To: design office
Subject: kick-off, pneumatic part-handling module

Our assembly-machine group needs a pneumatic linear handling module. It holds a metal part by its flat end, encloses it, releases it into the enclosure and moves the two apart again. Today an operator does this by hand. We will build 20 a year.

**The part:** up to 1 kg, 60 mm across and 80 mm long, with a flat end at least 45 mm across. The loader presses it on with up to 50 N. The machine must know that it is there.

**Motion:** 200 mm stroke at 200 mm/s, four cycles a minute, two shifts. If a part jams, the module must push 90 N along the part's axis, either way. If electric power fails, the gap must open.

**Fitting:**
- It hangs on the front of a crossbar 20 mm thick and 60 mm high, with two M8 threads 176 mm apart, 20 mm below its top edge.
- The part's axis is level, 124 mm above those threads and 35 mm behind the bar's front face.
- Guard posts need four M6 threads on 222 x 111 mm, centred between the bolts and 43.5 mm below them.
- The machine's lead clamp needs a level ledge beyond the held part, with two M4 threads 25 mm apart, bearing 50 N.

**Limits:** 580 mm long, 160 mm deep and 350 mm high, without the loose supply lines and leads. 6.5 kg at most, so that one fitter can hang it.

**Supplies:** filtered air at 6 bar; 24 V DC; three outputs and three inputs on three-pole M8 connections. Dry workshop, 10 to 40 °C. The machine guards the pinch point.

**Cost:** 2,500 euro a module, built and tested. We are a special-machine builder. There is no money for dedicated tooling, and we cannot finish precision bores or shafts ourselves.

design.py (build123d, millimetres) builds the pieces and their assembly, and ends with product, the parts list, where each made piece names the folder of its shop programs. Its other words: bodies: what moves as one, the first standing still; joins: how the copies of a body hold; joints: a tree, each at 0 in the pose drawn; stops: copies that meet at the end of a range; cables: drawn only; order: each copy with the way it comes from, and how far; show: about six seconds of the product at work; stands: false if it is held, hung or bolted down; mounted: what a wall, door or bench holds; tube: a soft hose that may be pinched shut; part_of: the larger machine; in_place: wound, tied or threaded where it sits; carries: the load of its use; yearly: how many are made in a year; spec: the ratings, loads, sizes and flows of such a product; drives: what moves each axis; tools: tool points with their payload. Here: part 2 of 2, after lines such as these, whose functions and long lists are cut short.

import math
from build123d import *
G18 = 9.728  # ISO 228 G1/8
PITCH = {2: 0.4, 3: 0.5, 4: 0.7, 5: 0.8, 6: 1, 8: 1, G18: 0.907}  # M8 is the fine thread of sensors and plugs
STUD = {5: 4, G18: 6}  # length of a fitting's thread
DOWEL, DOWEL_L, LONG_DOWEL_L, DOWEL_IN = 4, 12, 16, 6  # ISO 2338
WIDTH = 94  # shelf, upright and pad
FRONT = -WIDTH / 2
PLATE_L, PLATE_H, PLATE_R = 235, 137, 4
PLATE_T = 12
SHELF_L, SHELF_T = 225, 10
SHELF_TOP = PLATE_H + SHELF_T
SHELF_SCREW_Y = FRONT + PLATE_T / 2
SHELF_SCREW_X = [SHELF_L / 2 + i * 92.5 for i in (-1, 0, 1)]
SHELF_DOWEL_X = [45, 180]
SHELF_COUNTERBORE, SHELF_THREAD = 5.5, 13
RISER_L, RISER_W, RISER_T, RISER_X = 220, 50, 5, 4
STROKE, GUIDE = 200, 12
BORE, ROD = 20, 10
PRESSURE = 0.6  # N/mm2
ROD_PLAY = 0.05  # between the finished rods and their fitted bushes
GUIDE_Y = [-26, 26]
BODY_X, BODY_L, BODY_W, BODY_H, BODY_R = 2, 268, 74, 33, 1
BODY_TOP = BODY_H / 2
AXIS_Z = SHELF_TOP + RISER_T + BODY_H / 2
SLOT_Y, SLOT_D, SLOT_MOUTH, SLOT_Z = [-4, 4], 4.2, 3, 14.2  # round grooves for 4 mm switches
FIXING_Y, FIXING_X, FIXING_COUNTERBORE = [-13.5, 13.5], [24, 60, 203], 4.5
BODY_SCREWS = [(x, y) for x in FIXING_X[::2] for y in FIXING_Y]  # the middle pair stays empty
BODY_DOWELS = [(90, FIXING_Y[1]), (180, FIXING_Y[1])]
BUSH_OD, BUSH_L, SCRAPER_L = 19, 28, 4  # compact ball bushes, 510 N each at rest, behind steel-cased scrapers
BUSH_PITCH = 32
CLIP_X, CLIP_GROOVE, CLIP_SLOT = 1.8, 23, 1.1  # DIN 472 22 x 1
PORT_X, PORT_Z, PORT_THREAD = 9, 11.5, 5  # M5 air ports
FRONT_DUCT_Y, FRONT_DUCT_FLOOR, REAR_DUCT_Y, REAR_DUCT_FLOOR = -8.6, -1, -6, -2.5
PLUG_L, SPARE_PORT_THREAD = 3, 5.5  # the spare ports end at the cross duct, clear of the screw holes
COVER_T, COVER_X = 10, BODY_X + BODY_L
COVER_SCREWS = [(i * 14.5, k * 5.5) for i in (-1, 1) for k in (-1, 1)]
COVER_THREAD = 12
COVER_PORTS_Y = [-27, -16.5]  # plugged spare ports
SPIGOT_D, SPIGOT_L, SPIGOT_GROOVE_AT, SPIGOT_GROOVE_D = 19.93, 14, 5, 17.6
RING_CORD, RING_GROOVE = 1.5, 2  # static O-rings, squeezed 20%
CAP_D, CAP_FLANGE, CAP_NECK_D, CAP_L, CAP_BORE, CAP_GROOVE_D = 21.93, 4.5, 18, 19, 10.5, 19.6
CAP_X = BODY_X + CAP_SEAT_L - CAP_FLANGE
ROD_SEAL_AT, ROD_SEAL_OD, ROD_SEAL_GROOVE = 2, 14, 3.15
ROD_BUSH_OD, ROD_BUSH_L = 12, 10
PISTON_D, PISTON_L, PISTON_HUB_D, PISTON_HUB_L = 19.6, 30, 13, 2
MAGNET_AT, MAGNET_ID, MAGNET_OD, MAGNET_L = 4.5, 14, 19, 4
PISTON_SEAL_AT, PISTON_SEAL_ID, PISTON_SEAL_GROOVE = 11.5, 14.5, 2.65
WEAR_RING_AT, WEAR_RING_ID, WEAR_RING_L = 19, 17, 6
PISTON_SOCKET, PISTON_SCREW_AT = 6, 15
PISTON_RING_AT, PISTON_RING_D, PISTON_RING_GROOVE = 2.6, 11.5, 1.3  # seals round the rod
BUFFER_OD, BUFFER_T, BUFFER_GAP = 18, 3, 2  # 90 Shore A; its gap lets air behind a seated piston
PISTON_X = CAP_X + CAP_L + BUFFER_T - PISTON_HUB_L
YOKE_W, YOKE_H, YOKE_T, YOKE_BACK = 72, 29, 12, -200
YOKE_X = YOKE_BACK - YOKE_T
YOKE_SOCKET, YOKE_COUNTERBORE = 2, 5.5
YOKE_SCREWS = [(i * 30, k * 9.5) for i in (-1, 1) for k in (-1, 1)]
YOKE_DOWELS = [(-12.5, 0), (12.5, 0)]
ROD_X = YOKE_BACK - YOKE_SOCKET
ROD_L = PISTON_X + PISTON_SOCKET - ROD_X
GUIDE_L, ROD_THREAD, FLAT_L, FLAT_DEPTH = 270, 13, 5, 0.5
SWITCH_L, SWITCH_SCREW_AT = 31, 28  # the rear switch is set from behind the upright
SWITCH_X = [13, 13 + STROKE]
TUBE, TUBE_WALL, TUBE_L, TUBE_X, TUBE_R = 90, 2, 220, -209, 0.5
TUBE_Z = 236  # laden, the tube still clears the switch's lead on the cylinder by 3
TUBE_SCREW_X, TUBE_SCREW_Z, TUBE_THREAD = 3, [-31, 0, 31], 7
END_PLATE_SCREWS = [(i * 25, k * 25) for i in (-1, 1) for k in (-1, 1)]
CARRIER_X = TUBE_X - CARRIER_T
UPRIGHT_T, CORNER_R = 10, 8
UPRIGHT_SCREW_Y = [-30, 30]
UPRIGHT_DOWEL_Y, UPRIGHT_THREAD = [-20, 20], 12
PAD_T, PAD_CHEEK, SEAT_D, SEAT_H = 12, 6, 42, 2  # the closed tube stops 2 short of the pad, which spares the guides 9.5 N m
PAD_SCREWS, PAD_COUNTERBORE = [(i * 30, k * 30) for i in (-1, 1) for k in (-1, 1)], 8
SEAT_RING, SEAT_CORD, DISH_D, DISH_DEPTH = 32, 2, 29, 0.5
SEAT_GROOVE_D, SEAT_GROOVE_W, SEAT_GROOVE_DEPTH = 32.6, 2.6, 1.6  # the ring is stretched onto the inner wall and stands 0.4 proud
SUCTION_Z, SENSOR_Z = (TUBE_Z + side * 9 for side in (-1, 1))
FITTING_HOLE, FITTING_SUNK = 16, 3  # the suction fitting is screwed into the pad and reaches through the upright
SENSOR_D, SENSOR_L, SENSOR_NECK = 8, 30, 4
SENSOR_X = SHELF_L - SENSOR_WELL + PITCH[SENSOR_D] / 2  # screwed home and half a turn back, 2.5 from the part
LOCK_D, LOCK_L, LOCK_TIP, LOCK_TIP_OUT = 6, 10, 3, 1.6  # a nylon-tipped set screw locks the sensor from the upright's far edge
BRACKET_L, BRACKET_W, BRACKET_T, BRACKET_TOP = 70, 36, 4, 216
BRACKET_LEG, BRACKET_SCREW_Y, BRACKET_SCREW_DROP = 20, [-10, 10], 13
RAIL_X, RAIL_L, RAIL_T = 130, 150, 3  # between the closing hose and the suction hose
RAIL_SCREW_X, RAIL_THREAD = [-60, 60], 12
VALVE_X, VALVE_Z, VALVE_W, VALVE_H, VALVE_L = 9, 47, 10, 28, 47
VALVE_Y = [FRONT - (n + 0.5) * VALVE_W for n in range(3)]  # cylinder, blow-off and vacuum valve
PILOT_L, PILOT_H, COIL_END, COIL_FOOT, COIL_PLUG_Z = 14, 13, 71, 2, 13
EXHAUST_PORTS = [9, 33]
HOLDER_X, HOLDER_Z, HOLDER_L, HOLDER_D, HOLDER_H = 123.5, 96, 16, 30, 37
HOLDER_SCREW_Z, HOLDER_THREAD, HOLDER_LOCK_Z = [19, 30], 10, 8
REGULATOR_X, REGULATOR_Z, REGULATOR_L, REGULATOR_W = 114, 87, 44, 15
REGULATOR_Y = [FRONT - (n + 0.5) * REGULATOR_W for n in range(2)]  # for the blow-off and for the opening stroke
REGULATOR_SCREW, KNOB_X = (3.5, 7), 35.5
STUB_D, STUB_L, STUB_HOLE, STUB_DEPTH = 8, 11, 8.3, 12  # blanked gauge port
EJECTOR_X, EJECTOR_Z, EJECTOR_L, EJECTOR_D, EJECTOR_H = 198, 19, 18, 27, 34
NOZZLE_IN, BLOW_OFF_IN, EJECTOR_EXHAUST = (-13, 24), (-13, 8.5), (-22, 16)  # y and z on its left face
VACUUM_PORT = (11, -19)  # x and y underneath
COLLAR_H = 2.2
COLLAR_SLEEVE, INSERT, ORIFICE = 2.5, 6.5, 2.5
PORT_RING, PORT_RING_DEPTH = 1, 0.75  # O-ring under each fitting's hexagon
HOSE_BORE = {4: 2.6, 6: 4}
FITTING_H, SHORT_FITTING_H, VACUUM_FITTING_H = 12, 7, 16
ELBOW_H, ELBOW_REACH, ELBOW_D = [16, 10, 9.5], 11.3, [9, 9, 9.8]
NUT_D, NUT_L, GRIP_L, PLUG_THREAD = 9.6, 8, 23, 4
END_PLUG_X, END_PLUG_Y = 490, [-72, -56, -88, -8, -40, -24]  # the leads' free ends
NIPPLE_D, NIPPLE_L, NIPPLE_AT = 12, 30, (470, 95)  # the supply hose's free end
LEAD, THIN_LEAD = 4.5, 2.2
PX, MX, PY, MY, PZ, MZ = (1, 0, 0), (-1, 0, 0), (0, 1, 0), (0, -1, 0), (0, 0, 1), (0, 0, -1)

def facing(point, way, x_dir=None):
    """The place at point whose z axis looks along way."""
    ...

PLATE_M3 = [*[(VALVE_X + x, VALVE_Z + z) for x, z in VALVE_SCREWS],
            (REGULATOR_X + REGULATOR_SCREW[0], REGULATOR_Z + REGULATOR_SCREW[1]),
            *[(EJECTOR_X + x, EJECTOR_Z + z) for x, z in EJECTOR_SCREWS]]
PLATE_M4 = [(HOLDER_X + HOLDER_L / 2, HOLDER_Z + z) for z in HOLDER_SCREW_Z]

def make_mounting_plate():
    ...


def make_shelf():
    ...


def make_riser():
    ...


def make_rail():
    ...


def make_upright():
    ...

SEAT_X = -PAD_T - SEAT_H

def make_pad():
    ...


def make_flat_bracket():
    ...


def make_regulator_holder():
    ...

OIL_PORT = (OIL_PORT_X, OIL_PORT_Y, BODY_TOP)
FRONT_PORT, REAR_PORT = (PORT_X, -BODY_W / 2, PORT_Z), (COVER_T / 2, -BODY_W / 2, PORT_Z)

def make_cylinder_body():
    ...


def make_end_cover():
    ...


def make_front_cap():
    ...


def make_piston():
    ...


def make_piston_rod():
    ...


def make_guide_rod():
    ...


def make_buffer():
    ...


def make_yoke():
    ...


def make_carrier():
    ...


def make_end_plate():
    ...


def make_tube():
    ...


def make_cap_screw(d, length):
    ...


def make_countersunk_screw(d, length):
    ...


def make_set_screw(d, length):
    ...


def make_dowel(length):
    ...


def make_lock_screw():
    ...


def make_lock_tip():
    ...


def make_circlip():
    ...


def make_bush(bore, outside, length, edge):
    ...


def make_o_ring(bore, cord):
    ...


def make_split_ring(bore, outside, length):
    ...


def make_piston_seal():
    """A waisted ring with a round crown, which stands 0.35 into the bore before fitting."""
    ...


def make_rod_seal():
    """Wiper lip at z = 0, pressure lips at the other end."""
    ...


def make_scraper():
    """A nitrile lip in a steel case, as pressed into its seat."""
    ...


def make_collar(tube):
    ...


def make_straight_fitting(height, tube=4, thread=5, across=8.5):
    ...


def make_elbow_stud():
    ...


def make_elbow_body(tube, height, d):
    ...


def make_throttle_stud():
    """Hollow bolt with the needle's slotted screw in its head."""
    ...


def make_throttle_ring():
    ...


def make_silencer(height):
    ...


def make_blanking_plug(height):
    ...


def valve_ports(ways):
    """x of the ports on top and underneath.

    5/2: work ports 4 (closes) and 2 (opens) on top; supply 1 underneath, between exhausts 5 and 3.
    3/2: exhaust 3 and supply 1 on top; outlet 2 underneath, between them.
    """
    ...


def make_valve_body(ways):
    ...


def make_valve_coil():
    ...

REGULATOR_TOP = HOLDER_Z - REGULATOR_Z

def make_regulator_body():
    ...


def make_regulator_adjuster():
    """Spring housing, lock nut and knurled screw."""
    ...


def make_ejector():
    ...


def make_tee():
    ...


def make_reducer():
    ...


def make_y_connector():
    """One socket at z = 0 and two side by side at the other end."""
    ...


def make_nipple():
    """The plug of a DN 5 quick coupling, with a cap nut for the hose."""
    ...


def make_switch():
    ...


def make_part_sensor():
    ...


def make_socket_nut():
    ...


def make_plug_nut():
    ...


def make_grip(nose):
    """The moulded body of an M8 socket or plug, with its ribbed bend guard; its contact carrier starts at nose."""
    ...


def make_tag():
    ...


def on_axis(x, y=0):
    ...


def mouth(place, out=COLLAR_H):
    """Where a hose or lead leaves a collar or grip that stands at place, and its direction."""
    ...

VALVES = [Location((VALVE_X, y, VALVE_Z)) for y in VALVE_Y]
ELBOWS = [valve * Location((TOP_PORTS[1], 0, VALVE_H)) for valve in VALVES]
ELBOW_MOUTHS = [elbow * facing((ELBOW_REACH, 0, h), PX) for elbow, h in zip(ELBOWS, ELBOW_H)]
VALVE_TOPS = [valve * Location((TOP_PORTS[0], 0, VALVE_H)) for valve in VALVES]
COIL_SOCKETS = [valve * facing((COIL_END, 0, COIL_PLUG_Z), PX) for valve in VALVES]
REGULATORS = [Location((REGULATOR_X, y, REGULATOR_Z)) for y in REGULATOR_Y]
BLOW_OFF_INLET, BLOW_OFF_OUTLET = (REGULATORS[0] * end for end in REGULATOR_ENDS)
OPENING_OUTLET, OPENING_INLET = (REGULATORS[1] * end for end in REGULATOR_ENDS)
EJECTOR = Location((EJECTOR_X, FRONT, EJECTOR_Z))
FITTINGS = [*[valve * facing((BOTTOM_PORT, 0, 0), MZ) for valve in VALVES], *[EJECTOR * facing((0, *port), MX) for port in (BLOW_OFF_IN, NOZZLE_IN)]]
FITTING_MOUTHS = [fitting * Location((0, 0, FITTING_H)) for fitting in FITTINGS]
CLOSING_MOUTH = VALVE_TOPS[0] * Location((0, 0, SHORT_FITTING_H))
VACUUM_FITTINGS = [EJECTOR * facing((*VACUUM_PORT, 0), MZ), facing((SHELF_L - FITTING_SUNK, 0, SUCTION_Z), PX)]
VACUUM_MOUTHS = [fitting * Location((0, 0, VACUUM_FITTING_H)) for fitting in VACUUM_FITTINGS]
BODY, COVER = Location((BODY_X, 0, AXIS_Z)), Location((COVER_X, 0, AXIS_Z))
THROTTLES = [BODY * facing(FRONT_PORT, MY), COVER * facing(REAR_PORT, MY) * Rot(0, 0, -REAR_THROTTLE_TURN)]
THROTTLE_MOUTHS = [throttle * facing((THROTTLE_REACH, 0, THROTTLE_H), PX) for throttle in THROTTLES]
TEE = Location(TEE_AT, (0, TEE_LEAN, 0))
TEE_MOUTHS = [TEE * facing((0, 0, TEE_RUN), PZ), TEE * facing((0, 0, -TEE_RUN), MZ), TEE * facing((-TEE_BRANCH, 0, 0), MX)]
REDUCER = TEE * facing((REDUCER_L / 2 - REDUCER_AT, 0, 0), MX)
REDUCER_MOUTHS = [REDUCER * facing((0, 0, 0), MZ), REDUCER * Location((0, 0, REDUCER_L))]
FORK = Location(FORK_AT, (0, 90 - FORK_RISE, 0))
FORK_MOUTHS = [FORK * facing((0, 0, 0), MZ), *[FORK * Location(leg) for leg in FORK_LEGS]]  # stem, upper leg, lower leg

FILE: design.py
SWITCHES = [Location((x, y, AXIS_Z + SLOT_Z)) for x, y in zip(SWITCH_X, SLOT_Y[::-1])]
SENSOR = Location((SENSOR_X, 0, SENSOR_Z))
SENSOR_LOCK = facing((SHELF_L + UPRIGHT_T / 2, SENSOR_D / 2, SENSOR_Z), PY)
COUPLING = facing((333, -27, 129), (0.52, -0.3, -0.8))
SOCKETS = [*COIL_SOCKETS, SENSOR * facing((SENSOR_L + SENSOR_NECK, 0, 0), PX), COUPLING]
PLUGS = [COUPLING * facing((0, 0, PLUG_THREAD), MZ), *[facing((END_PLUG_X, y, NUT_D / 2), MX) for y in END_PLUG_Y]]
NIPPLE = facing((*NIPPLE_AT, NIPPLE_D / 2), MY)
TAGS = [Location((300, 0, SENSOR_Z - 1), (0, 10, 0)), Location((134, VALVE_Y[2], VALVE_Z + COIL_PLUG_Z))]


# ---------------------------------------------------------------- hoses and leads
def run(d, finish, start, points, end=None):
    """A hose or lead on the frame, from one mouth through points (each with its direction, if given) into another."""
    stops = [start, *[p if len(p) == 2 else (p, None) for p in points], *([(end[0], tuple(-v for v in end[1]))] if end else [])]
    through = []
    for n, (point, way) in enumerate(stops):
        before, here, after = (Vector(stops[k][0]) for k in (max(n - 1, 0), n, min(n + 1, len(stops) - 1)))
        way = Vector(way) if way else sum((v.normalized() for v in (here - before, after - here) if v.length), Vector())
        through.append(["frame", [round(v, 2) for v in point], [round(v, 3) for v in way.normalized()]])
    return {"d": d, "finish": finish, "through": through}


def grip_end(place):
    return mouth(place, NUT_L + GRIP_L)


def lead(socket, points, plug):
    return run(LEAD, "light grey plastic", grip_end(socket), points, grip_end(plug))


def make_hose(d, start, points, end):
    """A hose from the floor of one socket through points to the floor of another, about the first socket's mouth."""
    origin, (out, way), (back, way_back) = start.position, mouth(start, COLLAR_H + 1), mouth(end, COLLAR_H + 1)
    floors = [(place * Location((0, 0, -INSERT))).position - origin for place in (start, end)]
    spots = [Vector(p) - origin for p in (out, *points, back)]
    curve, lengths = Edge.make_spline(spots, [Vector(way), -Vector(way_back)], scale=False), 2 * len(points)
    with BuildLine() as path:
        if points:
            Line(floors[0], spots[0])
            add([curve.trim(n / lengths, (n + 1) / lengths) for n in range(lengths)])
            Line(spots[-1], floors[1])
        else:
            Line(*floors)
    rims = [[Wire.make_circle(size / 2, Plane(origin=floor, z_dir=axis)) for size in (d, HOSE_BORE[d])] for floor, axis in zip(floors, (way, way_back))]
    walls = [face for rim in rims[0] for face in Shell.sweep(rim, path.wire()).faces()]
    return Solid(Shell([*walls, *[Face(outer, [inner]) for outer, inner in rims]]))


HOSES = {  # size, first socket, way, second socket
    "Link hose": (6, TEE_MOUTHS[2], [], REDUCER_MOUTHS[0]),
    "Branch hose": (4, REDUCER_MOUTHS[1], [(265, -49, 75), (240, -50.5, 76), (216, -51, 72), (194, -52, 58)], FORK_MOUTHS[2]),
    "Cylinder valve hose": (4, FORK_MOUTHS[0], [(114, -52, 20), (78, -52, 7), (44, -52, 14)], FITTING_MOUTHS[0]),
    "Closing hose": (4, CLOSING_MOUTH, [(30, -52, 106), (41, -52, 131), (44.5, -49, 154), (39.5, -45, 174)], THROTTLE_MOUTHS[0]),
    "Opening valve hose": (4, ELBOW_MOUTHS[0], [(66, -53.5, 92.5), (82, -59, 93), (97, -66.5, 89.5)], OPENING_INLET),
    "Opening hose": (4, OPENING_OUTLET, [(181, -65, 81), (202, -60.5, 73), (221, -58, 78), (240, -54, 97), (257, -48, 124)], THROTTLE_MOUTHS[1]),
    "Regulator hose": (4, FORK_MOUTHS[1], [(188, -52.5, 63), (197, -53, 69.5), (200, -53.5, 80), (195, -54, 89), (185, -54.5, 92), (173, -54.5, 89)], BLOW_OFF_INLET),
    "Blow-off valve hose": (4, BLOW_OFF_OUTLET, [(92, -57, 84), (72, -61, 84)], ELBOW_MOUTHS[1]),
    "Blow-off hose": (4, FITTING_MOUTHS[1], [(43, -62, 14), (74, -62, 7), (112, -60, 17), (143, -59.5, 27), (164, -60, 28)], FITTING_MOUTHS[3]),
    "Nozzle hose": (4, FITTING_MOUTHS[2], [(41, -72, 13), (67, -72, 6), (102, -70, 16), (134, -67, 30), (160, -63, 40)], FITTING_MOUTHS[4]),
}
HOSE_ENDS = {
    "Link hose": ("Tee-1", "Reducer-1"), "Branch hose": ("Reducer-1", "Y connector-1"), "Cylinder valve hose": ("Y connector-1", "Fitting-1"),
    "Closing hose": ("Short fitting-1", "Throttle ring-1"), "Opening valve hose": ("Long elbow-1", "Opening regulator-1"),
    "Opening hose": ("Opening regulator-1", "Throttle ring-2"), "Regulator hose": ("Y connector-1", "Blow-off regulator-1"),
    "Blow-off valve hose": ("Blow-off regulator-1", "Elbow-1"), "Blow-off hose": ("Fitting-2", "Fitting-4"), "Nozzle hose": ("Fitting-3", "Fitting-5"),
}


def laid_hose(name):
    return Location(HOSES[name][1].position) * make_hose(*HOSES[name])


SUPPLY_HOSES = [
    run(6, "black plastic", mouth(TEE_MOUTHS[0]), [(346, -45, 110), (375, -45, 150), (420, -45, 165), (458, -35, 135), (470, -8, 70), (470, 25, 19)],
        mouth(NIPPLE, NIPPLE_L)),  # from the machine
    run(6, "black plastic", mouth(TEE_MOUTHS[1]),
        [(324, -58, 13), (324, -85, 4), (326, -125, 4), (342, -172, 4), (374, -202, 4), (402, -180, 4), (385, -140, 8), (342, -108, 27),
         (307, -92, 45), (272, -86, 63), (203, -84, 78), (158, -84, 84), (111, -82, 87), (81, -76, 85)], mouth(ELBOW_MOUTHS[2])),  # to the vacuum valve
]
SUCTION_HOSE = run(8, "black plastic", mouth(VACUUM_MOUTHS[0]),  # from the ejector, under and up behind the plate, to the seat
                   [((209, -36, -30), PY), ((209, -6, 0), PZ), (211, 24, 76), ((216, 58, 150), (0.1, 0.15, 1)),
                    ((243, 58, 207), (0.8, -0.15, 0.55)), ((269, 28, 224), (0, -1, 0.2))],
                   mouth(VACUUM_MOUTHS[1]))
GROOVE_Z, ON_BODY_Z = AXIS_Z + SLOT_Z, AXIS_Z + BODY_TOP + THIN_LEAD / 2 + 0.1
LEADS = [
    lead(SOCKETS[0], [(150, -57, 61), (175, -64, 64), (202, -71, 65), (239, -70, 57), (275, -68, 48), (310, -68, 39), (348, -70, 33), (420, -72, 11)], PLUGS[1]),
    lead(SOCKETS[1], [(150, -65, 66), (194, -71, 78), (238, -71, 82), (273, -70, 76), (309, -68, 59), (349, -64, 38), (420, -57, 11)], PLUGS[2]),
    lead(SOCKETS[2], [mouth(TAGS[1] * facing((0, 0, 0), PX), 4), (162, -72.5, 59.5), (202, -78, 59), (238, -77, 57),
                      (274, -76, 51), (309, -76, 44), (347, -77, 36), (420, -87, 11)], PLUGS[3]),
    lead(SOCKETS[3], [mouth(TAGS[0] * facing((0, 0, 0), PX), 4), (338, 0, 230), (385, 0, 180), (408, -2, 100), (424, -6, 30)], PLUGS[4]),
    run(THIN_LEAD, "light grey plastic", ((SWITCH_X[0] + SWITCH_L, SLOT_Y[1], GROOVE_Z), PX),
        [((70, SLOT_Y[1], ON_BODY_Z), PX), (104, 18, ON_BODY_Z), (138, 25, ON_BODY_Z), (168, 15, ON_BODY_Z), ((192, SLOT_Y[1], ON_BODY_Z), PX),
         ((210, SLOT_Y[1], GROOVE_Z), PX), ((248, SLOT_Y[1], GROOVE_Z), PX), ((267, SLOT_Y[1], ON_BODY_Z + 0.3), PX),
         ((281, 2, ON_BODY_Z), (1, -0.2, -0.1)), (299, -6, 177)], grip_end(PLUGS[0])),
    lead(SOCKETS[4], [(375, -45, 70), (420, -41, 17)], PLUGS[5]),
    run(THIN_LEAD, "light grey plastic", ((SWITCH_X[1] + SWITCH_L, SLOT_Y[0], GROOVE_Z), PX),
        [((266, SLOT_Y[0], ON_BODY_Z + 0.3), PX), ((281, -5, ON_BODY_Z), (1, -0.1, -0.2)), (304, -12, 173), (344, -20, 146),
         (390, -24, 90), (425, -24, 22)], grip_end(PLUGS[6])),
]

if __name__ == "__main__":
    m3x35, m4x12, m4x40, m5x16, m5x20 = (make_cap_screw(*size) for size in ((3, 35), (4, 12), (4, 40), (5, 16), (5, 20)))
    m2x8, m4x14, m4x20 = (make_countersunk_screw(*size) for size in ((2, 8), (4, 14), (4, 20)))
    dowel, long_dowel, rail = make_dowel(DOWEL_L), make_dowel(LONG_DOWEL_L), make_rail()
    duct_plug, switch_screw, port_ring = make_set_screw(3, PLUG_L), make_set_screw(2, 4), make_o_ring(5, PORT_RING)
    guide_rod, ball_bush, scraper, buffer = make_guide_rod(), make_bush(GUIDE, BUSH_OD, BUSH_L, 0.4), make_scraper(), make_buffer()
    collar, wide_collar, stud, coil, switch = make_collar(4), make_collar(6), make_elbow_stud(), make_valve_coil(), make_switch()
    fitting, silencer = make_straight_fitting(FITTING_H), make_silencer(3)
    vacuum_fitting, vacuum_collar, vacuum_ring = make_straight_fitting(VACUUM_FITTING_H, 8, G18, 13), make_collar(8), make_o_ring(9.5, PORT_RING)
    throttle_stud, throttle_ring, switching_valve = make_throttle_stud(), make_throttle_ring(), make_valve_body(3)
    regulator, adjuster = make_regulator_body(), make_regulator_adjuster()
    socket_nut, socket_grip, plug_nut, plug_grip, tag = make_socket_nut(), make_grip(1), make_plug_nut(), make_grip(PLUG_THREAD), make_tag()
    top_z = AXIS_Z + BODY_TOP

    assembly = Compound(children=[
        Location((0, FRONT, 0)) * make_mounting_plate(),  # Mounting plate-1
        Location((0, 0, PLATE_H)) * make_shelf(),  # Shelf-1
        *[Location((x, SHELF_SCREW_Y, PLATE_H - DOWEL_IN)) * dowel for x in SHELF_DOWEL_X],  # Shelf dowel
        *[Location((x, SHELF_SCREW_Y, SHELF_TOP - SHELF_COUNTERBORE)) * m5x16 for x in SHELF_SCREW_X],  # Shelf screw
        Location((RISER_X, 0, SHELF_TOP)) * make_riser(),  # Riser-1
        *[Location((BODY_X + x, y, SHELF_TOP - DOWEL_IN)) * long_dowel for x, y in BODY_DOWELS],  # Body dowel
        BODY * make_cylinder_body(),  # Cylinder body-1
        *[Location((BODY_X + x, y, top_z - FIXING_COUNTERBORE)) * m4x40 for x, y in BODY_SCREWS],  # Body screw
        *[on_axis(BODY_X + SCRAPER_L + n * BUSH_PITCH, y) * ball_bush for n in (0, 1) for y in GUIDE_Y],  # Linear ball bush
        *[on_axis(BODY_X, y) * scraper for y in GUIDE_Y],  # Scraper
        BODY * Location(OIL_PORT) * duct_plug,  # Oil plug-1
        Location((BODY_X + PORT_X, FRONT_DUCT_Y, top_z)) * duct_plug,  # Duct plug, thread sealant-1
        *[Location((COVER_X + COVER_T / 2, y, top_z)) * duct_plug for y in [*COVER_PORTS_Y, REAR_DUCT_Y]],  # Duct plug, thread sealant
        on_axis(CAP_X) * make_front_cap(),  # Front cap-1
        on_axis(CAP_X + CAP_FLANGE / 2) * make_o_ring(19.5, RING_CORD),  # Cap O-ring-1
        on_axis(CAP_X + ROD_SEAL_AT) * make_rod_seal(),  # Rod seal-1
        on_axis(CAP_X + CAP_L - ROD_BUSH_L) * make_bush(ROD, ROD_BUSH_OD, ROD_BUSH_L, 0.2),  # Rod bush-1
        on_axis(BODY_X + CLIP_X + CLIP_SLOT - 1) * make_circlip(),  # Circlip-1
        COVER * make_end_cover(),  # End cover-1
        on_axis(COVER_X - SPIGOT_GROOVE_AT - RING_GROOVE / 2) * make_o_ring(17.5, RING_CORD),  # Cover O-ring-1
        *[facing((COVER_X + COVER_T, y, AXIS_Z + z), PX) * m4x20 for y, z in COVER_SCREWS],  # Cover screw
        *[place * switch for place in SWITCHES],  # Cylinder switch
        *[place * Location((SWITCH_SCREW_AT, 0, 4 - SLOT_D / 2)) * switch_screw for place in SWITCHES],  # Switch screw
        on_axis(PISTON_X) * make_piston(),  # Piston-1
        on_axis(PISTON_X + MAGNET_AT) * make_split_ring(MAGNET_ID, MAGNET_OD, MAGNET_L),  # Magnet ring-1
        on_axis(PISTON_X + PISTON_SEAL_AT + PISTON_SEAL_GROOVE / 2) * make_piston_seal(),  # Piston seal-1
        on_axis(PISTON_X + WEAR_RING_AT + 0.05) * make_split_ring(WEAR_RING_ID, BORE - ROD_PLAY, WEAR_RING_L - 0.1),  # Wear ring-1
        *[on_axis(PISTON_X + x) * buffer for x in (PISTON_HUB_L - BUFFER_T, PISTON_L - PISTON_HUB_L)],  # Buffer
        on_axis(PISTON_X + PISTON_RING_AT + PISTON_RING_GROOVE / 2) * make_o_ring(9.5, 1),  # Piston O-ring-1
        on_axis(ROD_X) * make_piston_rod(),  # Piston rod-1
        on_axis(PISTON_X + PISTON_SCREW_AT) * m5x20,  # Piston screw, thread lock-1
        *[on_axis(ROD_X, y) * guide_rod for y in GUIDE_Y],  # Guide rod
        Location((YOKE_X, 0, AXIS_Z)) * make_yoke(),  # Yoke-1
        *[facing((YOKE_X + YOKE_COUNTERBORE, y, AXIS_Z), MX) * m5x16 for y in (0, *GUIDE_Y)],  # Rod screw, thread lock
        *[facing((CARRIER_X, y, AXIS_Z + z), PX) * dowel for y, z in YOKE_DOWELS],  # Yoke dowel
        Location((CARRIER_X, 0, AXIS_Z)) * make_carrier(),  # Carrier-1
        *[facing((CARRIER_X, y, AXIS_Z + z), MX) * m4x14 for y, z in YOKE_SCREWS],  # Carrier screw, thread lock
        Location((TUBE_X, 0, TUBE_Z)) * make_end_plate(),  # End plate-1
        *[facing((CARRIER_X, y, TUBE_Z + z), MX) * m4x14 for y, z in END_PLATE_SCREWS],  # End plate screw, thread lock
        Location((TUBE_X, 0, TUBE_Z)) * make_tube(),  # Tube-1
        *[facing((TUBE_X + TUBE_SCREW_X, side * TUBE / 2, TUBE_Z + z), (0, side, 0)) * m2x8 for side in (-1, 1) for z in TUBE_SCREW_Z],  # Tube screw, thread lock
        Location((SHELF_L, 0, PLATE_H)) * make_upright(),  # Upright-1
        *[facing((SHELF_L - DOWEL_IN, y, PLATE_H + SHELF_T / 2), PX) * dowel for y in UPRIGHT_DOWEL_Y],  # Upright dowel
        *[facing((SHELF_L + UPRIGHT_T, y, PLATE_H + SHELF_T / 2), PX) * m5x20 for y in UPRIGHT_SCREW_Y],  # Upright screw
        *[Location((RAIL_X, side * WIDTH / 2, PLATE_H), (0, 0, 90 + 90 * side)) * rail for side in (-1, 1)],  # Rail
        *[facing((RAIL_X + x, side * (WIDTH / 2 + RAIL_T), PLATE_H + SHELF_T / 2), (0, side, 0)) * m4x14 for side in (-1, 1) for x in RAIL_SCREW_X],  # Rail screw
        Location((SHELF_L, 0, TUBE_Z)) * make_pad(),  # Pad-1
        *[facing((SHELF_L - PAD_T + PAD_COUNTERBORE, y, TUBE_Z + z), MX) * m4x12 for y, z in PAD_SCREWS],  # Pad screw, thread lock
        facing((SHELF_L + SEAT_X + SEAT_GROOVE_DEPTH - SEAT_CORD / 2, 0, TUBE_Z), MX) * make_o_ring(SEAT_RING, SEAT_CORD),  # Seat O-ring-1
        SENSOR * make_part_sensor(),  # Part sensor-1
        SENSOR_LOCK * make_lock_screw(),  # Sensor set screw-1
        SENSOR_LOCK * make_lock_tip(),  # Sensor set screw tip-1
        facing((SHELF_L + UPRIGHT_T, 0, BRACKET_TOP), MZ) * make_flat_bracket(),  # Flat bracket-1
        *[facing((SHELF_L + UPRIGHT_T + BRACKET_T, y, BRACKET_TOP - BRACKET_SCREW_DROP), PX) * m4x12 for y in BRACKET_SCREW_Y],  # Bracket screw
        *[place * throttle_stud for place in THROTTLES],  # Throttle stud
        *[place * throttle_ring for place in THROTTLES],  # Throttle ring
        *[place * collar for place in THROTTLE_MOUTHS],  # Throttle collar
        VALVES[0] * make_valve_body(5),  # Cylinder valve-1
        VALVES[0] * coil,  # Cylinder valve coil-1
        *[place * switching_valve for place in VALVES[1:]],  # Switching valve
        *[place * coil for place in VALVES[1:]],  # Switching valve coil
        *[facing((x, FRONT - 3 * VALVE_W + 3, z), MY) * m3x35 for x, z in PLATE_M3[:2]],  # Valve screw
        *[place * silencer for place in [*[VALVES[0] * facing((x, 0, 0), MZ) for x in EXHAUST_PORTS], VALVE_TOPS[2]]],  # Valve silencer
        VALVE_TOPS[1] * make_blanking_plug(3),  # Blanking plug-1
        ELBOWS[0] * stud,  # Long elbow stud-1
        ELBOWS[0] * make_elbow_body(4, ELBOW_H[0], ELBOW_D[0]),  # Long elbow-1
        ELBOW_MOUTHS[0] * collar,  # Long elbow collar-1
        ELBOWS[1] * stud,  # Elbow stud-1
        ELBOWS[1] * make_elbow_body(4, ELBOW_H[1], ELBOW_D[1]),  # Elbow-1
        ELBOW_MOUTHS[1] * collar,  # Elbow collar-1
        ELBOWS[2] * stud,  # Supply elbow stud-1
        ELBOWS[2] * make_elbow_body(6, ELBOW_H[2], ELBOW_D[2]),  # Supply elbow-1
        ELBOW_MOUTHS[2] * wide_collar,  # Supply elbow collar-1
        *[place * fitting for place in FITTINGS],  # Fitting
        *[place * collar for place in FITTING_MOUTHS],  # Fitting collar
        VALVE_TOPS[0] * make_straight_fitting(SHORT_FITTING_H),  # Short fitting-1
        CLOSING_MOUTH * collar,  # Short fitting collar-1
        Location((HOLDER_X + HOLDER_L / 2, FRONT, HOLDER_Z)) * make_regulator_holder(),  # Regulator holder-1
        *[facing((x, FRONT + PLATE_T, z), PY) * m4x20 for x, z in PLATE_M4],  # Back screw
        REGULATORS[0] * regulator,  # Blow-off regulator-1
        REGULATORS[0] * Location((KNOB_X, 0, REGULATOR_TOP)) * adjuster,  # Blow-off regulator adjuster-1
        *[place * collar for place in (BLOW_OFF_INLET, BLOW_OFF_OUTLET)],  # Blow-off regulator collar
        REGULATORS[1] * regulator,  # Opening regulator-1
        REGULATORS[1] * Location((KNOB_X, 0, REGULATOR_TOP)) * adjuster,  # Opening regulator adjuster-1
        *[place * collar for place in (OPENING_INLET, OPENING_OUTLET)],  # Opening regulator collar
        facing((PLATE_M3[2][0], FRONT - 2 * REGULATOR_W + 3, PLATE_M3[2][1]), MY) * m3x35,  # Regulator screw-1
        facing((HOLDER_X + HOLDER_L / 2, REGULATOR_Y[1] - STUB_D / 2 - PLUG_L, HOLDER_Z + HOLDER_LOCK_Z), MY) * duct_plug,  # Holder set screw-1
        EJECTOR * make_ejector(),  # Ejector-1
        *[facing((x, FRONT - EJECTOR_D, z), MY) * m3x35 for x, z in PLATE_M3[3:]],  # Ejector screw
        EJECTOR * facing((0, *EJECTOR_EXHAUST), MX) * make_silencer(9),  # Ejector silencer-1
        *[place * vacuum_fitting for place in VACUUM_FITTINGS],  # Vacuum fitting
        *[place * vacuum_collar for place in VACUUM_MOUTHS],  # Vacuum fitting collar
        *[place * Location((0, 0, PORT_RING_DEPTH / 2)) * port_ring for place in [*FITTINGS, VALVE_TOPS[0], *ELBOWS, *THROTTLES, VALVE_TOPS[1]]],  # Port O-ring
        *[place * Location((0, 0, PORT_RING_DEPTH / 2)) * vacuum_ring for place in VACUUM_FITTINGS],  # Vacuum O-ring
        TEE * make_tee(),  # Tee-1
        *[place * wide_collar for place in TEE_MOUTHS],  # Tee collar
        REDUCER * make_reducer(),  # Reducer-1
        REDUCER_MOUTHS[0] * wide_collar,  # Reducer inlet collar-1
        REDUCER_MOUTHS[1] * collar,  # Reducer outlet collar-1
        FORK * make_y_connector(),  # Y connector-1
        *[place * collar for place in FORK_MOUTHS],  # Y connector collar
        laid_hose("Link hose"),  # Link hose-1
        laid_hose("Branch hose"),  # Branch hose-1
        laid_hose("Cylinder valve hose"),  # Cylinder valve hose-1
        laid_hose("Closing hose"),  # Closing hose-1
        laid_hose("Opening valve hose"),  # Opening valve hose-1
        laid_hose("Opening hose"),  # Opening hose-1
        laid_hose("Regulator hose"),  # Regulator hose-1
        laid_hose("Blow-off valve hose"),  # Blow-off valve hose-1
        laid_hose("Blow-off hose"),  # Blow-off hose-1
        laid_hose("Nozzle hose"),  # Nozzle hose-1
        *[place * socket_nut for place in SOCKETS],  # Socket nut
        *[place * socket_grip for place in SOCKETS],  # Socket
        PLUGS[0] * plug_nut,  # Plug nut-1
        PLUGS[0] * plug_grip,  # Plug-1
        *[place * plug_nut for place in PLUGS[1:]],  # End plug nut
        *[place * plug_grip for place in PLUGS[1:]],  # End plug
        NIPPLE * make_nipple(),  # Coupling nipple-1
        *[place * tag for place in TAGS],  # Cable tag
    ])


# ---------------------------------------------------------------- product
def made(folder, material="aluminium 6061-T6", finish="anodised aluminium"):
    return {"folder": folder, "material": material, "finish": finish}


def bought(name, material, finish, grams, *threads, **more):
    return {"bought": name, "material": material, "finish": finish, "grams": grams, **({"threads": list(threads)} if threads else {}), **more}


def thread(male, d, start, way, length):
    return {"male": male, "d": d, "pitch": PITCH[d], "from": list(start), "to": list(Vector(start) + Vector(way) * length)}


def screw_thread(d, length):
    return thread(True, d, (0, 0, 0), MZ, length)


def valve_threads(ways):
    top, bottom = valve_ports(ways)
    return [*[thread(False, 5, (x, 0, VALVE_H), MZ, PORT_THREAD) for x in top], *[thread(False, 5, (x, 0, 0), PZ, PORT_THREAD) for x in bottom]]


def copies(name, *numbers):
    return [f"{name}-{n}" for n in (range(1, numbers[0] + 1) if len(numbers) == 1 else numbers)]


def unit_copies(parts):
    return [copy for name, (count, *_) in parts.items() for copy in copies(name, count)]


def put(names, way, travel):
    return {"put": [names] if isinstance(names, str) else names, "from": list(way), "travel": travel}


def fitted(ring, names, way):
    """A fitting screwed into its port over an O-ring."""
    return [put(f"Port O-ring-{ring}", way, 8), put(names, way, 8)]


def first(*names):
    return {"put": list(names)}


M5_STUD, G18_STUD = (screw_thread(d, length) for d, length in STUD.items())
ROD_END = thread(False, 5, (0, 0, 0), PZ, ROD_THREAD)
PLUG_STUD = thread(True, 8, (0, 0, 0), PZ, PLUG_THREAD)
COIL_THREAD = thread(True, 8, (COIL_END, 0, COIL_PLUG_Z), PX, PLUG_THREAD)
CYLINDER = "guided air cylinder 20 x 200 with ball bushes, elastic end stops and magnetic piston, M5 ports, 1 to 10 bar"
CYLINDER_CASE = {  # copies, material, finish, grams, threads
    "Cylinder body": (1, "aluminium 6063-T6", "anodised aluminium", 1235, thread(False, 5, FRONT_PORT, PY, PORT_THREAD),
                      *[thread(False, 4, (BODY_L, y, z), MX, COVER_THREAD) for y, z in COVER_SCREWS],
                      *[thread(False, 3, port, MZ, PLUG_L + 1) for port in (OIL_PORT, (PORT_X, FRONT_DUCT_Y, BODY_TOP))]),
    "End cover": (1, "aluminium", "anodised aluminium", 73, thread(False, 5, REAR_PORT, PY, PORT_THREAD),
                  *[thread(False, 3, (COVER_T / 2, y, BODY_TOP), MZ, PLUG_L + 1) for y in [*COVER_PORTS_Y, REAR_DUCT_Y]]),
    "Front cap": (1, "aluminium", "anodised aluminium", 9),
    "Linear ball bush": (4, "bearing steel 100Cr6", "steel", 18),
    "Scraper": (2, "rubber NBR in a steel case", "black rubber", 2),
    "Rod bush": (1, "sintered bronze", "bronze", 2.6),
    "Rod seal": (1, "polyurethane rubber", "green rubber", 0.2),
    "Cap O-ring": (1, "rubber NBR", "black rubber", 0.1),
    "Cover O-ring": (1, "rubber NBR", "black rubber", 0.1),
    "Circlip": (1, "spring steel", "blackened steel", 1),
    "Cover screw": (4, "steel", "zinc steel", 2.2, screw_thread(4, 20)),
    "Duct plug, thread sealant": (4, "steel", "blackened steel", 0.1, screw_thread(3, PLUG_L)),
    "Oil plug": (1, "steel", "blackened steel", 0.1, screw_thread(3, PLUG_L)),
}
CYLINDER_SLIDE = {
    "Piston": (1, "aluminium", "aluminium", 14),
    "Piston seal": (1, "polyurethane rubber", "green rubber", 0.4),
    "Wear ring": (1, "PTFE", "brown plastic", 1.1),
    "Magnet ring": (1, "rubber NBR with ferrite", "dark grey rubber", 1.9),
    "Buffer": (2, "rubber NBR", "black rubber", 0.4),
    "Piston O-ring": (1, "rubber NBR", "black rubber", 0.1),
    "Piston screw, thread lock": (1, "steel", "zinc steel", 4.8, screw_thread(5, 20)),
    "Piston rod": (1, "steel C45, hard-chromed", "chrome", 138, ROD_END, thread(False, 5, (0, 0, ROD_L), MZ, ROD_THREAD)),
    "Guide rod": (2, "hardened shaft steel, ground", "chrome", 235, ROD_END),
    "Yoke": (1, "mild steel S235", "nickel", 170, *[thread(False, 4, (0, y, z), PX, YOKE_T) for y, z in YOKE_SCREWS]),
    "Rod screw, thread lock": (3, "steel", "zinc steel", 4.2, screw_thread(5, 16)),
}
THROTTLE = "flow control valve M5, 4 mm tube, throttles both ways, 10 bar"
VALVE_52 = "pneumatic solenoid valve 5/2, 10 mm wide, M5, spring return, 24 V DC 1 W, suppressed, M8 plug"
VALVE_32 = "pneumatic solenoid valve 3/2, closed at rest, 10 mm wide, M5, 24 V DC 1 W, suppressed, M8 plug"
REGULATOR_UNITS = {name: f"miniature pressure regulator with return flow, 1 to 8 bar, 4 mm tube, flow from {way}"
                   for name, way in (("Blow-off regulator", "right to left"), ("Opening regulator", "left to right"))}
LOCK_SCREW = "set screw with nylon tip M6 x 10, socket 3"
ELBOW, LONG_ELBOW, SUPPLY_ELBOW = (f"{kind} M5, {tube} mm tube, swivelling, 10 bar"
                                   for kind, tube in (("mini push-in elbow", 4), ("long push-in elbow", 4), ("mini push-in elbow", 6)))
FITTING, SHORT_FITTING = (f"{kind} push-in fitting M5, 4 mm tube, straight, 10 bar" for kind in ("mini", "short"))
VACUUM_FITTING = "mini push-in fitting G1/8, 8 mm tube, straight, for vacuum"
PUSH_IN_TEE, PUSH_IN_REDUCER = "push-in tee, 6 mm tube, 10 bar", "push-in connector, 6 to 4 mm tube, 10 bar"
PUSH_IN_Y = "mini push-in Y connector, 4 mm tube, 10 bar"
M8_SOCKET, M8_PLUG = "moulded cable socket M8, 3 poles, straight, 60 V 3 A", "moulded cable plug M8, 3 pins, straight, 60 V 3 A"
COLLARS = [("Throttle collar", 2, "Throttle ring", 2), ("Tee collar", 3, "Tee", 1), ("Y connector collar", 3, "Y connector", 1),
           *[(f"{name} collar", 2, name, 1) for name in REGULATOR_UNITS],
           ("Reducer inlet collar", 1, "Reducer", 1), ("Reducer outlet collar", 1, "Reducer", 1),
           *[(f"{name} collar", n, name, n) for name, n in (("Long elbow", 1), ("Elbow", 1), ("Supply elbow", 1), ("Fitting", 5), ("Short fitting", 1), ("Vacuum fitting", 2))]]
STANDARD = {
    "Shelf screw": "ISO4762 M5x16", "Upright screw": "ISO4762 M5x20",
    "Body screw": "ISO4762 M4x40", "Pad screw, thread lock": "ISO4762 M4x12", "Bracket screw": "ISO4762 M4x12",
    "Valve screw": "ISO4762 M3x35", "Regulator screw": "ISO4762 M3x35", "Ejector screw": "ISO4762 M3x35",
    "Back screw": "ISO10642 M4x20",
    "Rail screw": "ISO10642 M4x14",
    "Carrier screw, thread lock": "ISO10642 M4x14", "End plate screw, thread lock": "ISO10642 M4x14",
    "Tube screw, thread lock": "ISO10642 M2x8",
    "Holder set screw": "ISO4026 M3x3",
    "Switch screw": "ISO4026 M2x4",
    "Shelf dowel": "ISO2338 4x12", "Upright dowel": "ISO2338 4x12", "Yoke dowel": "ISO2338 4x12", "Body dowel": "ISO2338 4x16",
    "Port O-ring": "ORING 5x1", "Vacuum O-ring": "ORING 9.5x1", "Seat O-ring": "ORING 32x2",
}
ELBOW_UNITS = {"Long elbow": LONG_ELBOW, "Elbow": ELBOW, "Supply elbow": SUPPLY_ELBOW}
CLOSING_FORCE, OPENING_FORCE = (round(PRESSURE * math.pi / 4 * area) for area in (BORE**2 - ROD**2, BORE**2))

product = {
    "name": "Pneumatic linear handling module",
    "yearly": 20,
    "stands": False,
    "mounted": ["Mounting plate-1"],
    "part_of": "assembly machine",
    "pieces": {
        "Mounting plate": made("mounting_plate"),
        "Shelf": made("shelf"),
        "Riser": made("riser"),
        "Rail": made("rail"),
        "Upright": {**made("upright"), "threads": [thread(False, SENSOR_D, (0, 0, SENSOR_Z - PLATE_H), PX, UPRIGHT_T)]},
        "Pad": {**made("pad", "acetal (POM)", "black plastic"),
                "threads": [thread(False, G18, (-FITTING_SUNK, 0, SUCTION_Z - TUBE_Z), MX, PAD_T + SEAT_H - FITTING_SUNK - DISH_DEPTH)]},
        "Flat bracket": made("flat_bracket", "aluminium 6063-T6"),
        "Regulator holder": made("regulator_holder"),
        "Carrier": made("carrier"),
        "End plate": made("end_plate"),
        "Tube": made("tube", "aluminium 6063-T6"),
        **{name: {"bought": size, **({"finish": "zinc steel"} if "screw" in name else {})} for name, size in STANDARD.items()},
        **{name: bought(CYLINDER, *data) for name, (_, *data) in {**CYLINDER_CASE, **CYLINDER_SLIDE}.items()},
        "Cylinder switch": bought("magnetic cylinder switch for a 4 mm round groove, PNP, 24 V DC 10 mA, with lead", "PA6", "black plastic", 4,
                                  thread(False, 2, (SWITCH_SCREW_AT, 0, BODY_TOP - SLOT_Z), MZ, SLOT_D)),
        "Part sensor": bought("inductive proximity sensor M8 x 1, 4 mm range on all metals, PNP, 24 V DC 10 mA, M8 plug", "stainless steel 303", "stainless steel", 10,
                              thread(True, 8, (0, 0, 0), PX, SENSOR_L), thread(True, 8, (SENSOR_L + SENSOR_NECK, 0, 0), PX, PLUG_THREAD)),
        "Sensor set screw": bought(LOCK_SCREW, "steel, 45H", "blackened steel", 1.2, thread(True, LOCK_D, (0, 0, LOCK_TIP_OUT), PZ, LOCK_L - LOCK_TIP_OUT)),
        "Sensor set screw tip": bought(LOCK_SCREW, "PA6", "white plastic", 0.02),
        "Throttle stud": bought(THROTTLE, "brass", "nickel", 5, M5_STUD),
        "Throttle ring": bought(THROTTLE, "PBT", "black plastic", 2),
        "Cylinder valve": bought(VALVE_52, "aluminium", "light grey paint", 38, *valve_threads(5)),
        "Cylinder valve coil": bought(VALVE_52, "PA6 over copper", "dark grey plastic", 18, COIL_THREAD),
        "Switching valve": bought(VALVE_32, "aluminium", "light grey paint", 36, *valve_threads(3)),
        "Switching valve coil": bought(VALVE_32, "PA6 over copper", "dark grey plastic", 18, COIL_THREAD),
        "Valve silencer": bought("flat silencer M5, sintered bronze", "sintered bronze", "brass", 1.5, M5_STUD),
        "Blanking plug": bought("blanking plug M5, hexagon 8, for vacuum to 10 bar", "brass", "brass", 1.8, M5_STUD),
        "Ejector silencer": bought("silencer M5, sintered bronze", "sintered bronze", "brass", 3, M5_STUD),
        **{f"{name} stud": bought(unit, "brass", "nickel", 2, M5_STUD) for name, unit in ELBOW_UNITS.items()},
        **{name: bought(unit, "PBT", "black plastic", 2) for name, unit in ELBOW_UNITS.items()},
        "Fitting": bought(FITTING, "brass", "nickel", 4, M5_STUD),
        "Short fitting": bought(SHORT_FITTING, "brass", "nickel", 2.5, M5_STUD),
        "Vacuum fitting": bought(VACUUM_FITTING, "brass", "nickel", 12, G18_STUD),
        **{name: bought(unit, "PBT", "black plastic", 15, thread(False, 8, (KNOB_X, 0, REGULATOR_TOP), MZ, PLUG_THREAD)) for name, unit in REGULATOR_UNITS.items()},
        **{f"{name} adjuster": bought(unit, "brass", "nickel", 13, screw_thread(8, PLUG_THREAD)) for name, unit in REGULATOR_UNITS.items()},
        "Ejector": bought("vacuum ejector with blow-off port, 0.7 mm nozzle, -0.85 bar, M5 and G1/8", "aluminium", "#39404f paint", 40,
                          *[thread(False, 5, (0, y, z), PX, PORT_THREAD) for y, z in (NOZZLE_IN, BLOW_OFF_IN, EJECTOR_EXHAUST)],
                          thread(False, G18, (*VACUUM_PORT, 0), PZ, STUD[G18] + 1)),
        "Y connector": bought(PUSH_IN_Y, "PBT", "black plastic", 3),
        "Tee": bought(PUSH_IN_TEE, "PBT", "black plastic", 8),
        "Reducer": bought(PUSH_IN_REDUCER, "PBT", "dark grey plastic", 3),

        **{f"{name} collar": bought(unit, "POM", "#2f74d0 plastic", 0.2) for name, unit in {
            **ELBOW_UNITS, "Throttle": THROTTLE, "Fitting": FITTING, "Short fitting": SHORT_FITTING, "Vacuum fitting": VACUUM_FITTING,
            **REGULATOR_UNITS, "Y connector": PUSH_IN_Y, "Tee": PUSH_IN_TEE, "Reducer inlet": PUSH_IN_REDUCER, "Reducer outlet": PUSH_IN_REDUCER}.items()},
        **{name: {"bought": f"polyurethane air hose {d} x {HOSE_BORE[d]}, 10 bar, cut to length", "material": "TPU", "finish": "black plastic", "tube": d}
           for name, (d, *_) in HOSES.items()},
        "Socket nut": bought(M8_SOCKET, "brass", "nickel", 2, thread(False, 8, (0, 0, 0), PZ, PLUG_THREAD + 1)),
        "Socket": bought(M8_SOCKET, "PA6", "black plastic", 3),
        "Plug nut": bought(M8_PLUG, "brass", "nickel", 2, PLUG_STUD),
        "Plug": bought(M8_PLUG, "PA6", "black plastic", 3),
        "End plug nut": bought(M8_PLUG, "brass", "nickel", 2, PLUG_STUD, hosted=True),  # screws into the machine's distributor box
        "End plug": bought(M8_PLUG, "PA6", "black plastic", 3),
        "Coupling nipple": bought("quick coupling plug DN 5 with cap nut for 6 mm hose, 10 bar", "brass", "nickel", 15),
        "Cable tag": bought("clip-on cable tag for 4.5 mm leads", "PA6", "white plastic", 0.5),
    },
    "bodies": {
        "frame": ["Mounting plate-1"],
        "slide": [*unit_copies(CYLINDER_SLIDE), *copies("Yoke dowel", 2), "Carrier-1", *copies("Carrier screw, thread lock", 4),
                  "End plate-1", *copies("End plate screw, thread lock", 4), "Tube-1", *copies("Tube screw, thread lock", 6)],
    },
    "joins": [
        # inside the cylinder, as its maker joins them
        *[[name, "Cylinder body-1", "press"] for name in copies("Linear ball bush", 4) + copies("Scraper", 2)],
        ["Rod bush-1", "Front cap-1", "press"],
        *[[name, "Piston-1", "glue"] for name in copies("Buffer", 2)],
        # the duct plugs are screwed in, and anaerobic sealant fills their threads
        ["Duct plug, thread sealant-1", "Cylinder body-1", "glue"],
        *[[name, "End cover-1", "glue"] for name in copies("Duct plug, thread sealant", 2, 3, 4)],
        # on the module
        ["Seat O-ring-1", "Pad-1", "press"],
        *[[name, "Mounting plate-1", "press"] for name in copies("Shelf dowel", 2)],
        *[[name, "Shelf-1", "press"] for name in copies("Body dowel", 2) + copies("Upright dowel", 2)],
        *[[name, "Yoke-1", "press"] for name in copies("Yoke dowel", 2)],
        # the hoses are pushed in, and held by sprung claws until a collar is pressed
        *[[f"{name}-1", end, "clamp"] for name, ends in HOSE_ENDS.items() for end in ends],
        *[[f"{collar}-{n}", f"{body}-{(n - 1) % bodies + 1}", "snap"] for collar, count, body, bodies in COLLARS for n in range(1, count + 1)],
    ],
    "joints": [{"name": "stroke", "type": "slide", "on": "frame", "moves": "slide", "at": [PISTON_X, 0, AXIS_Z], "axis": PX, "range": [0, STROKE]}],
    "stops": [{"joint": "stroke", "at": 0, "between": ["Buffer-1", "Front cap-1"]}, {"joint": "stroke", "at": STROKE, "between": ["Buffer-2", "End cover-1"]}],
    # a cylinder has no overload: rated is its closing force, and peak its opening force with the regulator turned up to 6 bar, before friction
    "drives": [{"joint": "stroke", "by": ["Cylinder body-1", "Piston-1"], "rated": CLOSING_FORCE, "peak": OPENING_FORCE, "speed": 200, "brake": False}],
    "carries": [{"on": ["Tube-1"], "newtons": 10}],
    "tools": [{"on": "Tube-1", "at": [TUBE_X + TUBE_L / 2, 0, TUBE_Z - TUBE / 2 + TUBE_WALL], "payload_kg": 1}],
    # Air, 6 bar from the machine's dump and soft-start valve into the tee
    #   stroke: tee - reducer - Y - port 1 of the 5/2 valve; port 4 - front throttle; port 2 - opening regulator (4.5 bar) - rear throttle.
    #     Unpowered, the valve opens the gap. The throttles meter the air in as well as out, so that a start with both chambers empty
    #     reaches the buffer with about 0.1 J at most, of the 0.4 J that it takes. The tube closes with 141 N, so the machine guards the gap.
    #   vacuum: tee - vacuum valve - ejector's nozzle; vacuum port - suction hose - seat.
    #   blow-off: Y - blow-off regulator (3 bar, enough for the valve's pilot) - blow-off valve - ejector's blow-off port - seat.
    #     That valve's exhaust 3 is plugged, so at rest it shuts the line and the seat keeps its vacuum.
    # 24 V DC (PELV, so no earth wire), 0.16 A, from the machine's fused controller, whose stop button cuts the three outputs and dumps the air:
    #   outputs 1 to 3, 42 mA each: cylinder, blow-off and vacuum valve coils, by leads 1 to 3;
    #   inputs 1 to 3, PNP, 10 mA each: part sensor by lead 4, open switch by leads 5 and 6, closed switch by lead 7.
    "cables": [*SUPPLY_HOSES, SUCTION_HOSE, *LEADS],
    "order": [
        {"group": "cylinder", "steps": [
            first(*unit_copies(CYLINDER_CASE), *unit_copies(CYLINDER_SLIDE)), put("Cylinder switch-1", MX, 50), put("Cylinder switch-2", MX, 250),
            put(copies("Switch screw", 2), PZ, 8), put(copies("Yoke dowel", 2), MX, 12)]},
        {"group": "tube", "steps": [
            first("Tube-1"), put("End plate-1", MX, 15), put(copies("Tube screw, thread lock", 3), MY, 12), put(copies("Tube screw, thread lock", 4, 5, 6), PY, 12),
            put("Carrier-1", MX, 10), put(copies("End plate screw, thread lock", 4), MX, 20)]},
        {"group": "pad", "steps": [
            first("Pad-1"), put("Seat O-ring-1", MX, 8), put("Vacuum O-ring-2", PX, 8), put(["Vacuum fitting-2", "Vacuum fitting collar-2"], PX, 12)]},
        {"group": "upright", "steps": [
            first("Upright-1"), put("@pad", MX, 20), put(copies("Pad screw, thread lock", 4), MX, 25),
            put("Part sensor-1", PX, 30), put(["Sensor set screw-1", "Sensor set screw tip-1"], PY, 50),
            put("Flat bracket-1", PX, 10), put(copies("Bracket screw", 2), PX, 15)]},
        {"group": "cylinder valve", "steps": [
            first("Cylinder valve-1", "Cylinder valve coil-1"), put(copies("Valve silencer", 2), MZ, 8), *fitted(1, ["Fitting-1", "Fitting collar-1"], MZ),
            *fitted(7, ["Long elbow stud-1", "Long elbow-1", "Long elbow collar-1"], PZ), *fitted(6, ["Short fitting-1", "Short fitting collar-1"], PZ)]},
        {"group": "blow-off valve", "steps": [
            first("Switching valve-1", "Switching valve coil-1"), *fitted(2, ["Fitting-2", "Fitting collar-2"], MZ),
            *fitted(8, ["Elbow stud-1", "Elbow-1", "Elbow collar-1"], PZ), *fitted(12, "Blanking plug-1", PZ)]},
        {"group": "vacuum valve", "steps": [
            first("Switching valve-2", "Switching valve coil-2"), *fitted(3, ["Fitting-3", "Fitting collar-3"], MZ),
            *fitted(9, ["Supply elbow stud-1", "Supply elbow-1", "Supply elbow collar-1"], PZ), put("Valve silencer-3", PZ, 8)]},
        {"group": "ejector", "steps": [
            first("Ejector-1"), put("Ejector silencer-1", MX, 8), *fitted(4, ["Fitting-4", "Fitting collar-4"], MX), *fitted(5, ["Fitting-5", "Fitting collar-5"], MX),
            put("Vacuum O-ring-1", MZ, 8), put(["Vacuum fitting-1", "Vacuum fitting collar-1"], MZ, 8)]},
        first("Mounting plate-1"), put(copies("Shelf dowel", 2), PZ, 10), put("Shelf-1", PZ, 10), put(copies("Shelf screw", 3), PZ, 25),
        put(copies("Body dowel", 2), PZ, 10), put(copies("Upright dowel", 2), PX, 10), put("Riser-1", PZ, 15), put("@cylinder", PZ, 15), put(copies("Body screw", 4), PZ, 50),
        put("@upright", PX, 75), put(copies("Upright screw", 2), PX, 25), put("@tube", MX, 15), put(copies("Carrier screw, thread lock", 4), MX, 20),
        put("Rail-1", MY, 15), put(copies("Rail screw", 2), MY, 20), put("Rail-2", PY, 15), put(copies("Rail screw", 3, 4), PY, 20),
        *[step for n in (1, 2) for step in fitted(9 + n, [f"Throttle {part}-{n}" for part in ("stud", "ring", "collar")], MY)],
        put("Regulator holder-1", MY, 10), put(copies("Back screw", 2), PY, 25),
        *[put([f"{name}-1", f"{name} adjuster-1", *copies(f"{name} collar", 2)], MZ, 15) for name in REGULATOR_UNITS],
        put("Regulator screw-1", MY, 40), put("Holder set screw-1", MY, 8),
        put("@cylinder valve", MY, 15), put("@blow-off valve", MY, 15), put("@vacuum valve", MY, 15), put(copies("Valve screw", 2), MY, 40),
        put("@ejector", MY, 15), put(copies("Ejector screw", 2), MY, 40),
        # sockets and plugs come moulded on their leads, and the switches' leads go through the upright's window before it is fitted
        *[put([f"Socket nut-{n}", f"Socket-{n}"], PX, 10) for n in (1, 2, 3, 4)],
        *[put([f"End plug nut-{n}", f"End plug-{n}"], PZ, 10) for n in range(1, len(END_PLUG_Y) + 1)], put("Coupling nipple-1", PZ, 10),
        put(["Plug nut-1", "Plug-1"], PZ, 10), put(["Socket nut-5", "Socket-5"], mouth(COUPLING)[1], 10), put(copies("Cable tag", 2), MY, 15),
        # each hose is bent by hand and pushed in at both ends
        {"put": ["Cylinder valve hose-1"], "in_place": "threaded"}, put(["Y connector-1", *copies("Y connector collar", 3)], mouth(FORK)[1], 10),
        *[{"put": [f"{name}-1"], "in_place": "threaded"} for name in HOSES if name not in ("Link hose", "Cylinder valve hose")],
        put(["Reducer-1", "Reducer inlet collar-1", "Reducer outlet collar-1"], mouth(REDUCER_MOUTHS[0])[1], 15), put("Link hose-1", mouth(REDUCER_MOUTHS[0])[1], 15),
        put(["Tee-1", *copies("Tee collar", 3)], mouth(REDUCER_MOUTHS[0])[1], 15),
    ],
    "show": [{"move": {"stroke": STROKE}, "seconds": 1.5}, {"move": {"stroke": STROKE}, "seconds": 0.7}, {"move": {"stroke": 0}, "seconds": 1.3},
             {"move": {"stroke": STROKE}, "seconds": 1.3}, {"move": {"stroke": 0}, "seconds": 1.3}],
    "spec": {
        "grams": 5900,
        "volts": 24, "watts": 4,
        "loads": [{"in": "Cylinder body-1", "bar": 6}],
        "work": [{"drive": "stroke", "by": "fluid", "out": "stroke", "travel": STROKE, "newtons": 90, "rated": CLOSING_FORCE}],  # on the tube's axis, after 25 N of friction
        # only the two working lines are listed, from the cylinder valve to each chamber; the rest runs through bought units
        "flows": [{"of": "air", "bar": 6, "in": list(port.position), "out": chamber, "bore": 1.5} for port, chamber in (
            (VALVE_TOPS[0], [CAP_X + CAP_L / 2, (CAP_NECK_D + BORE) / 4, AXIS_Z]), (ELBOWS[0], [COVER_X - STROKE / 2, 0, AXIS_Z]))],
    },
}
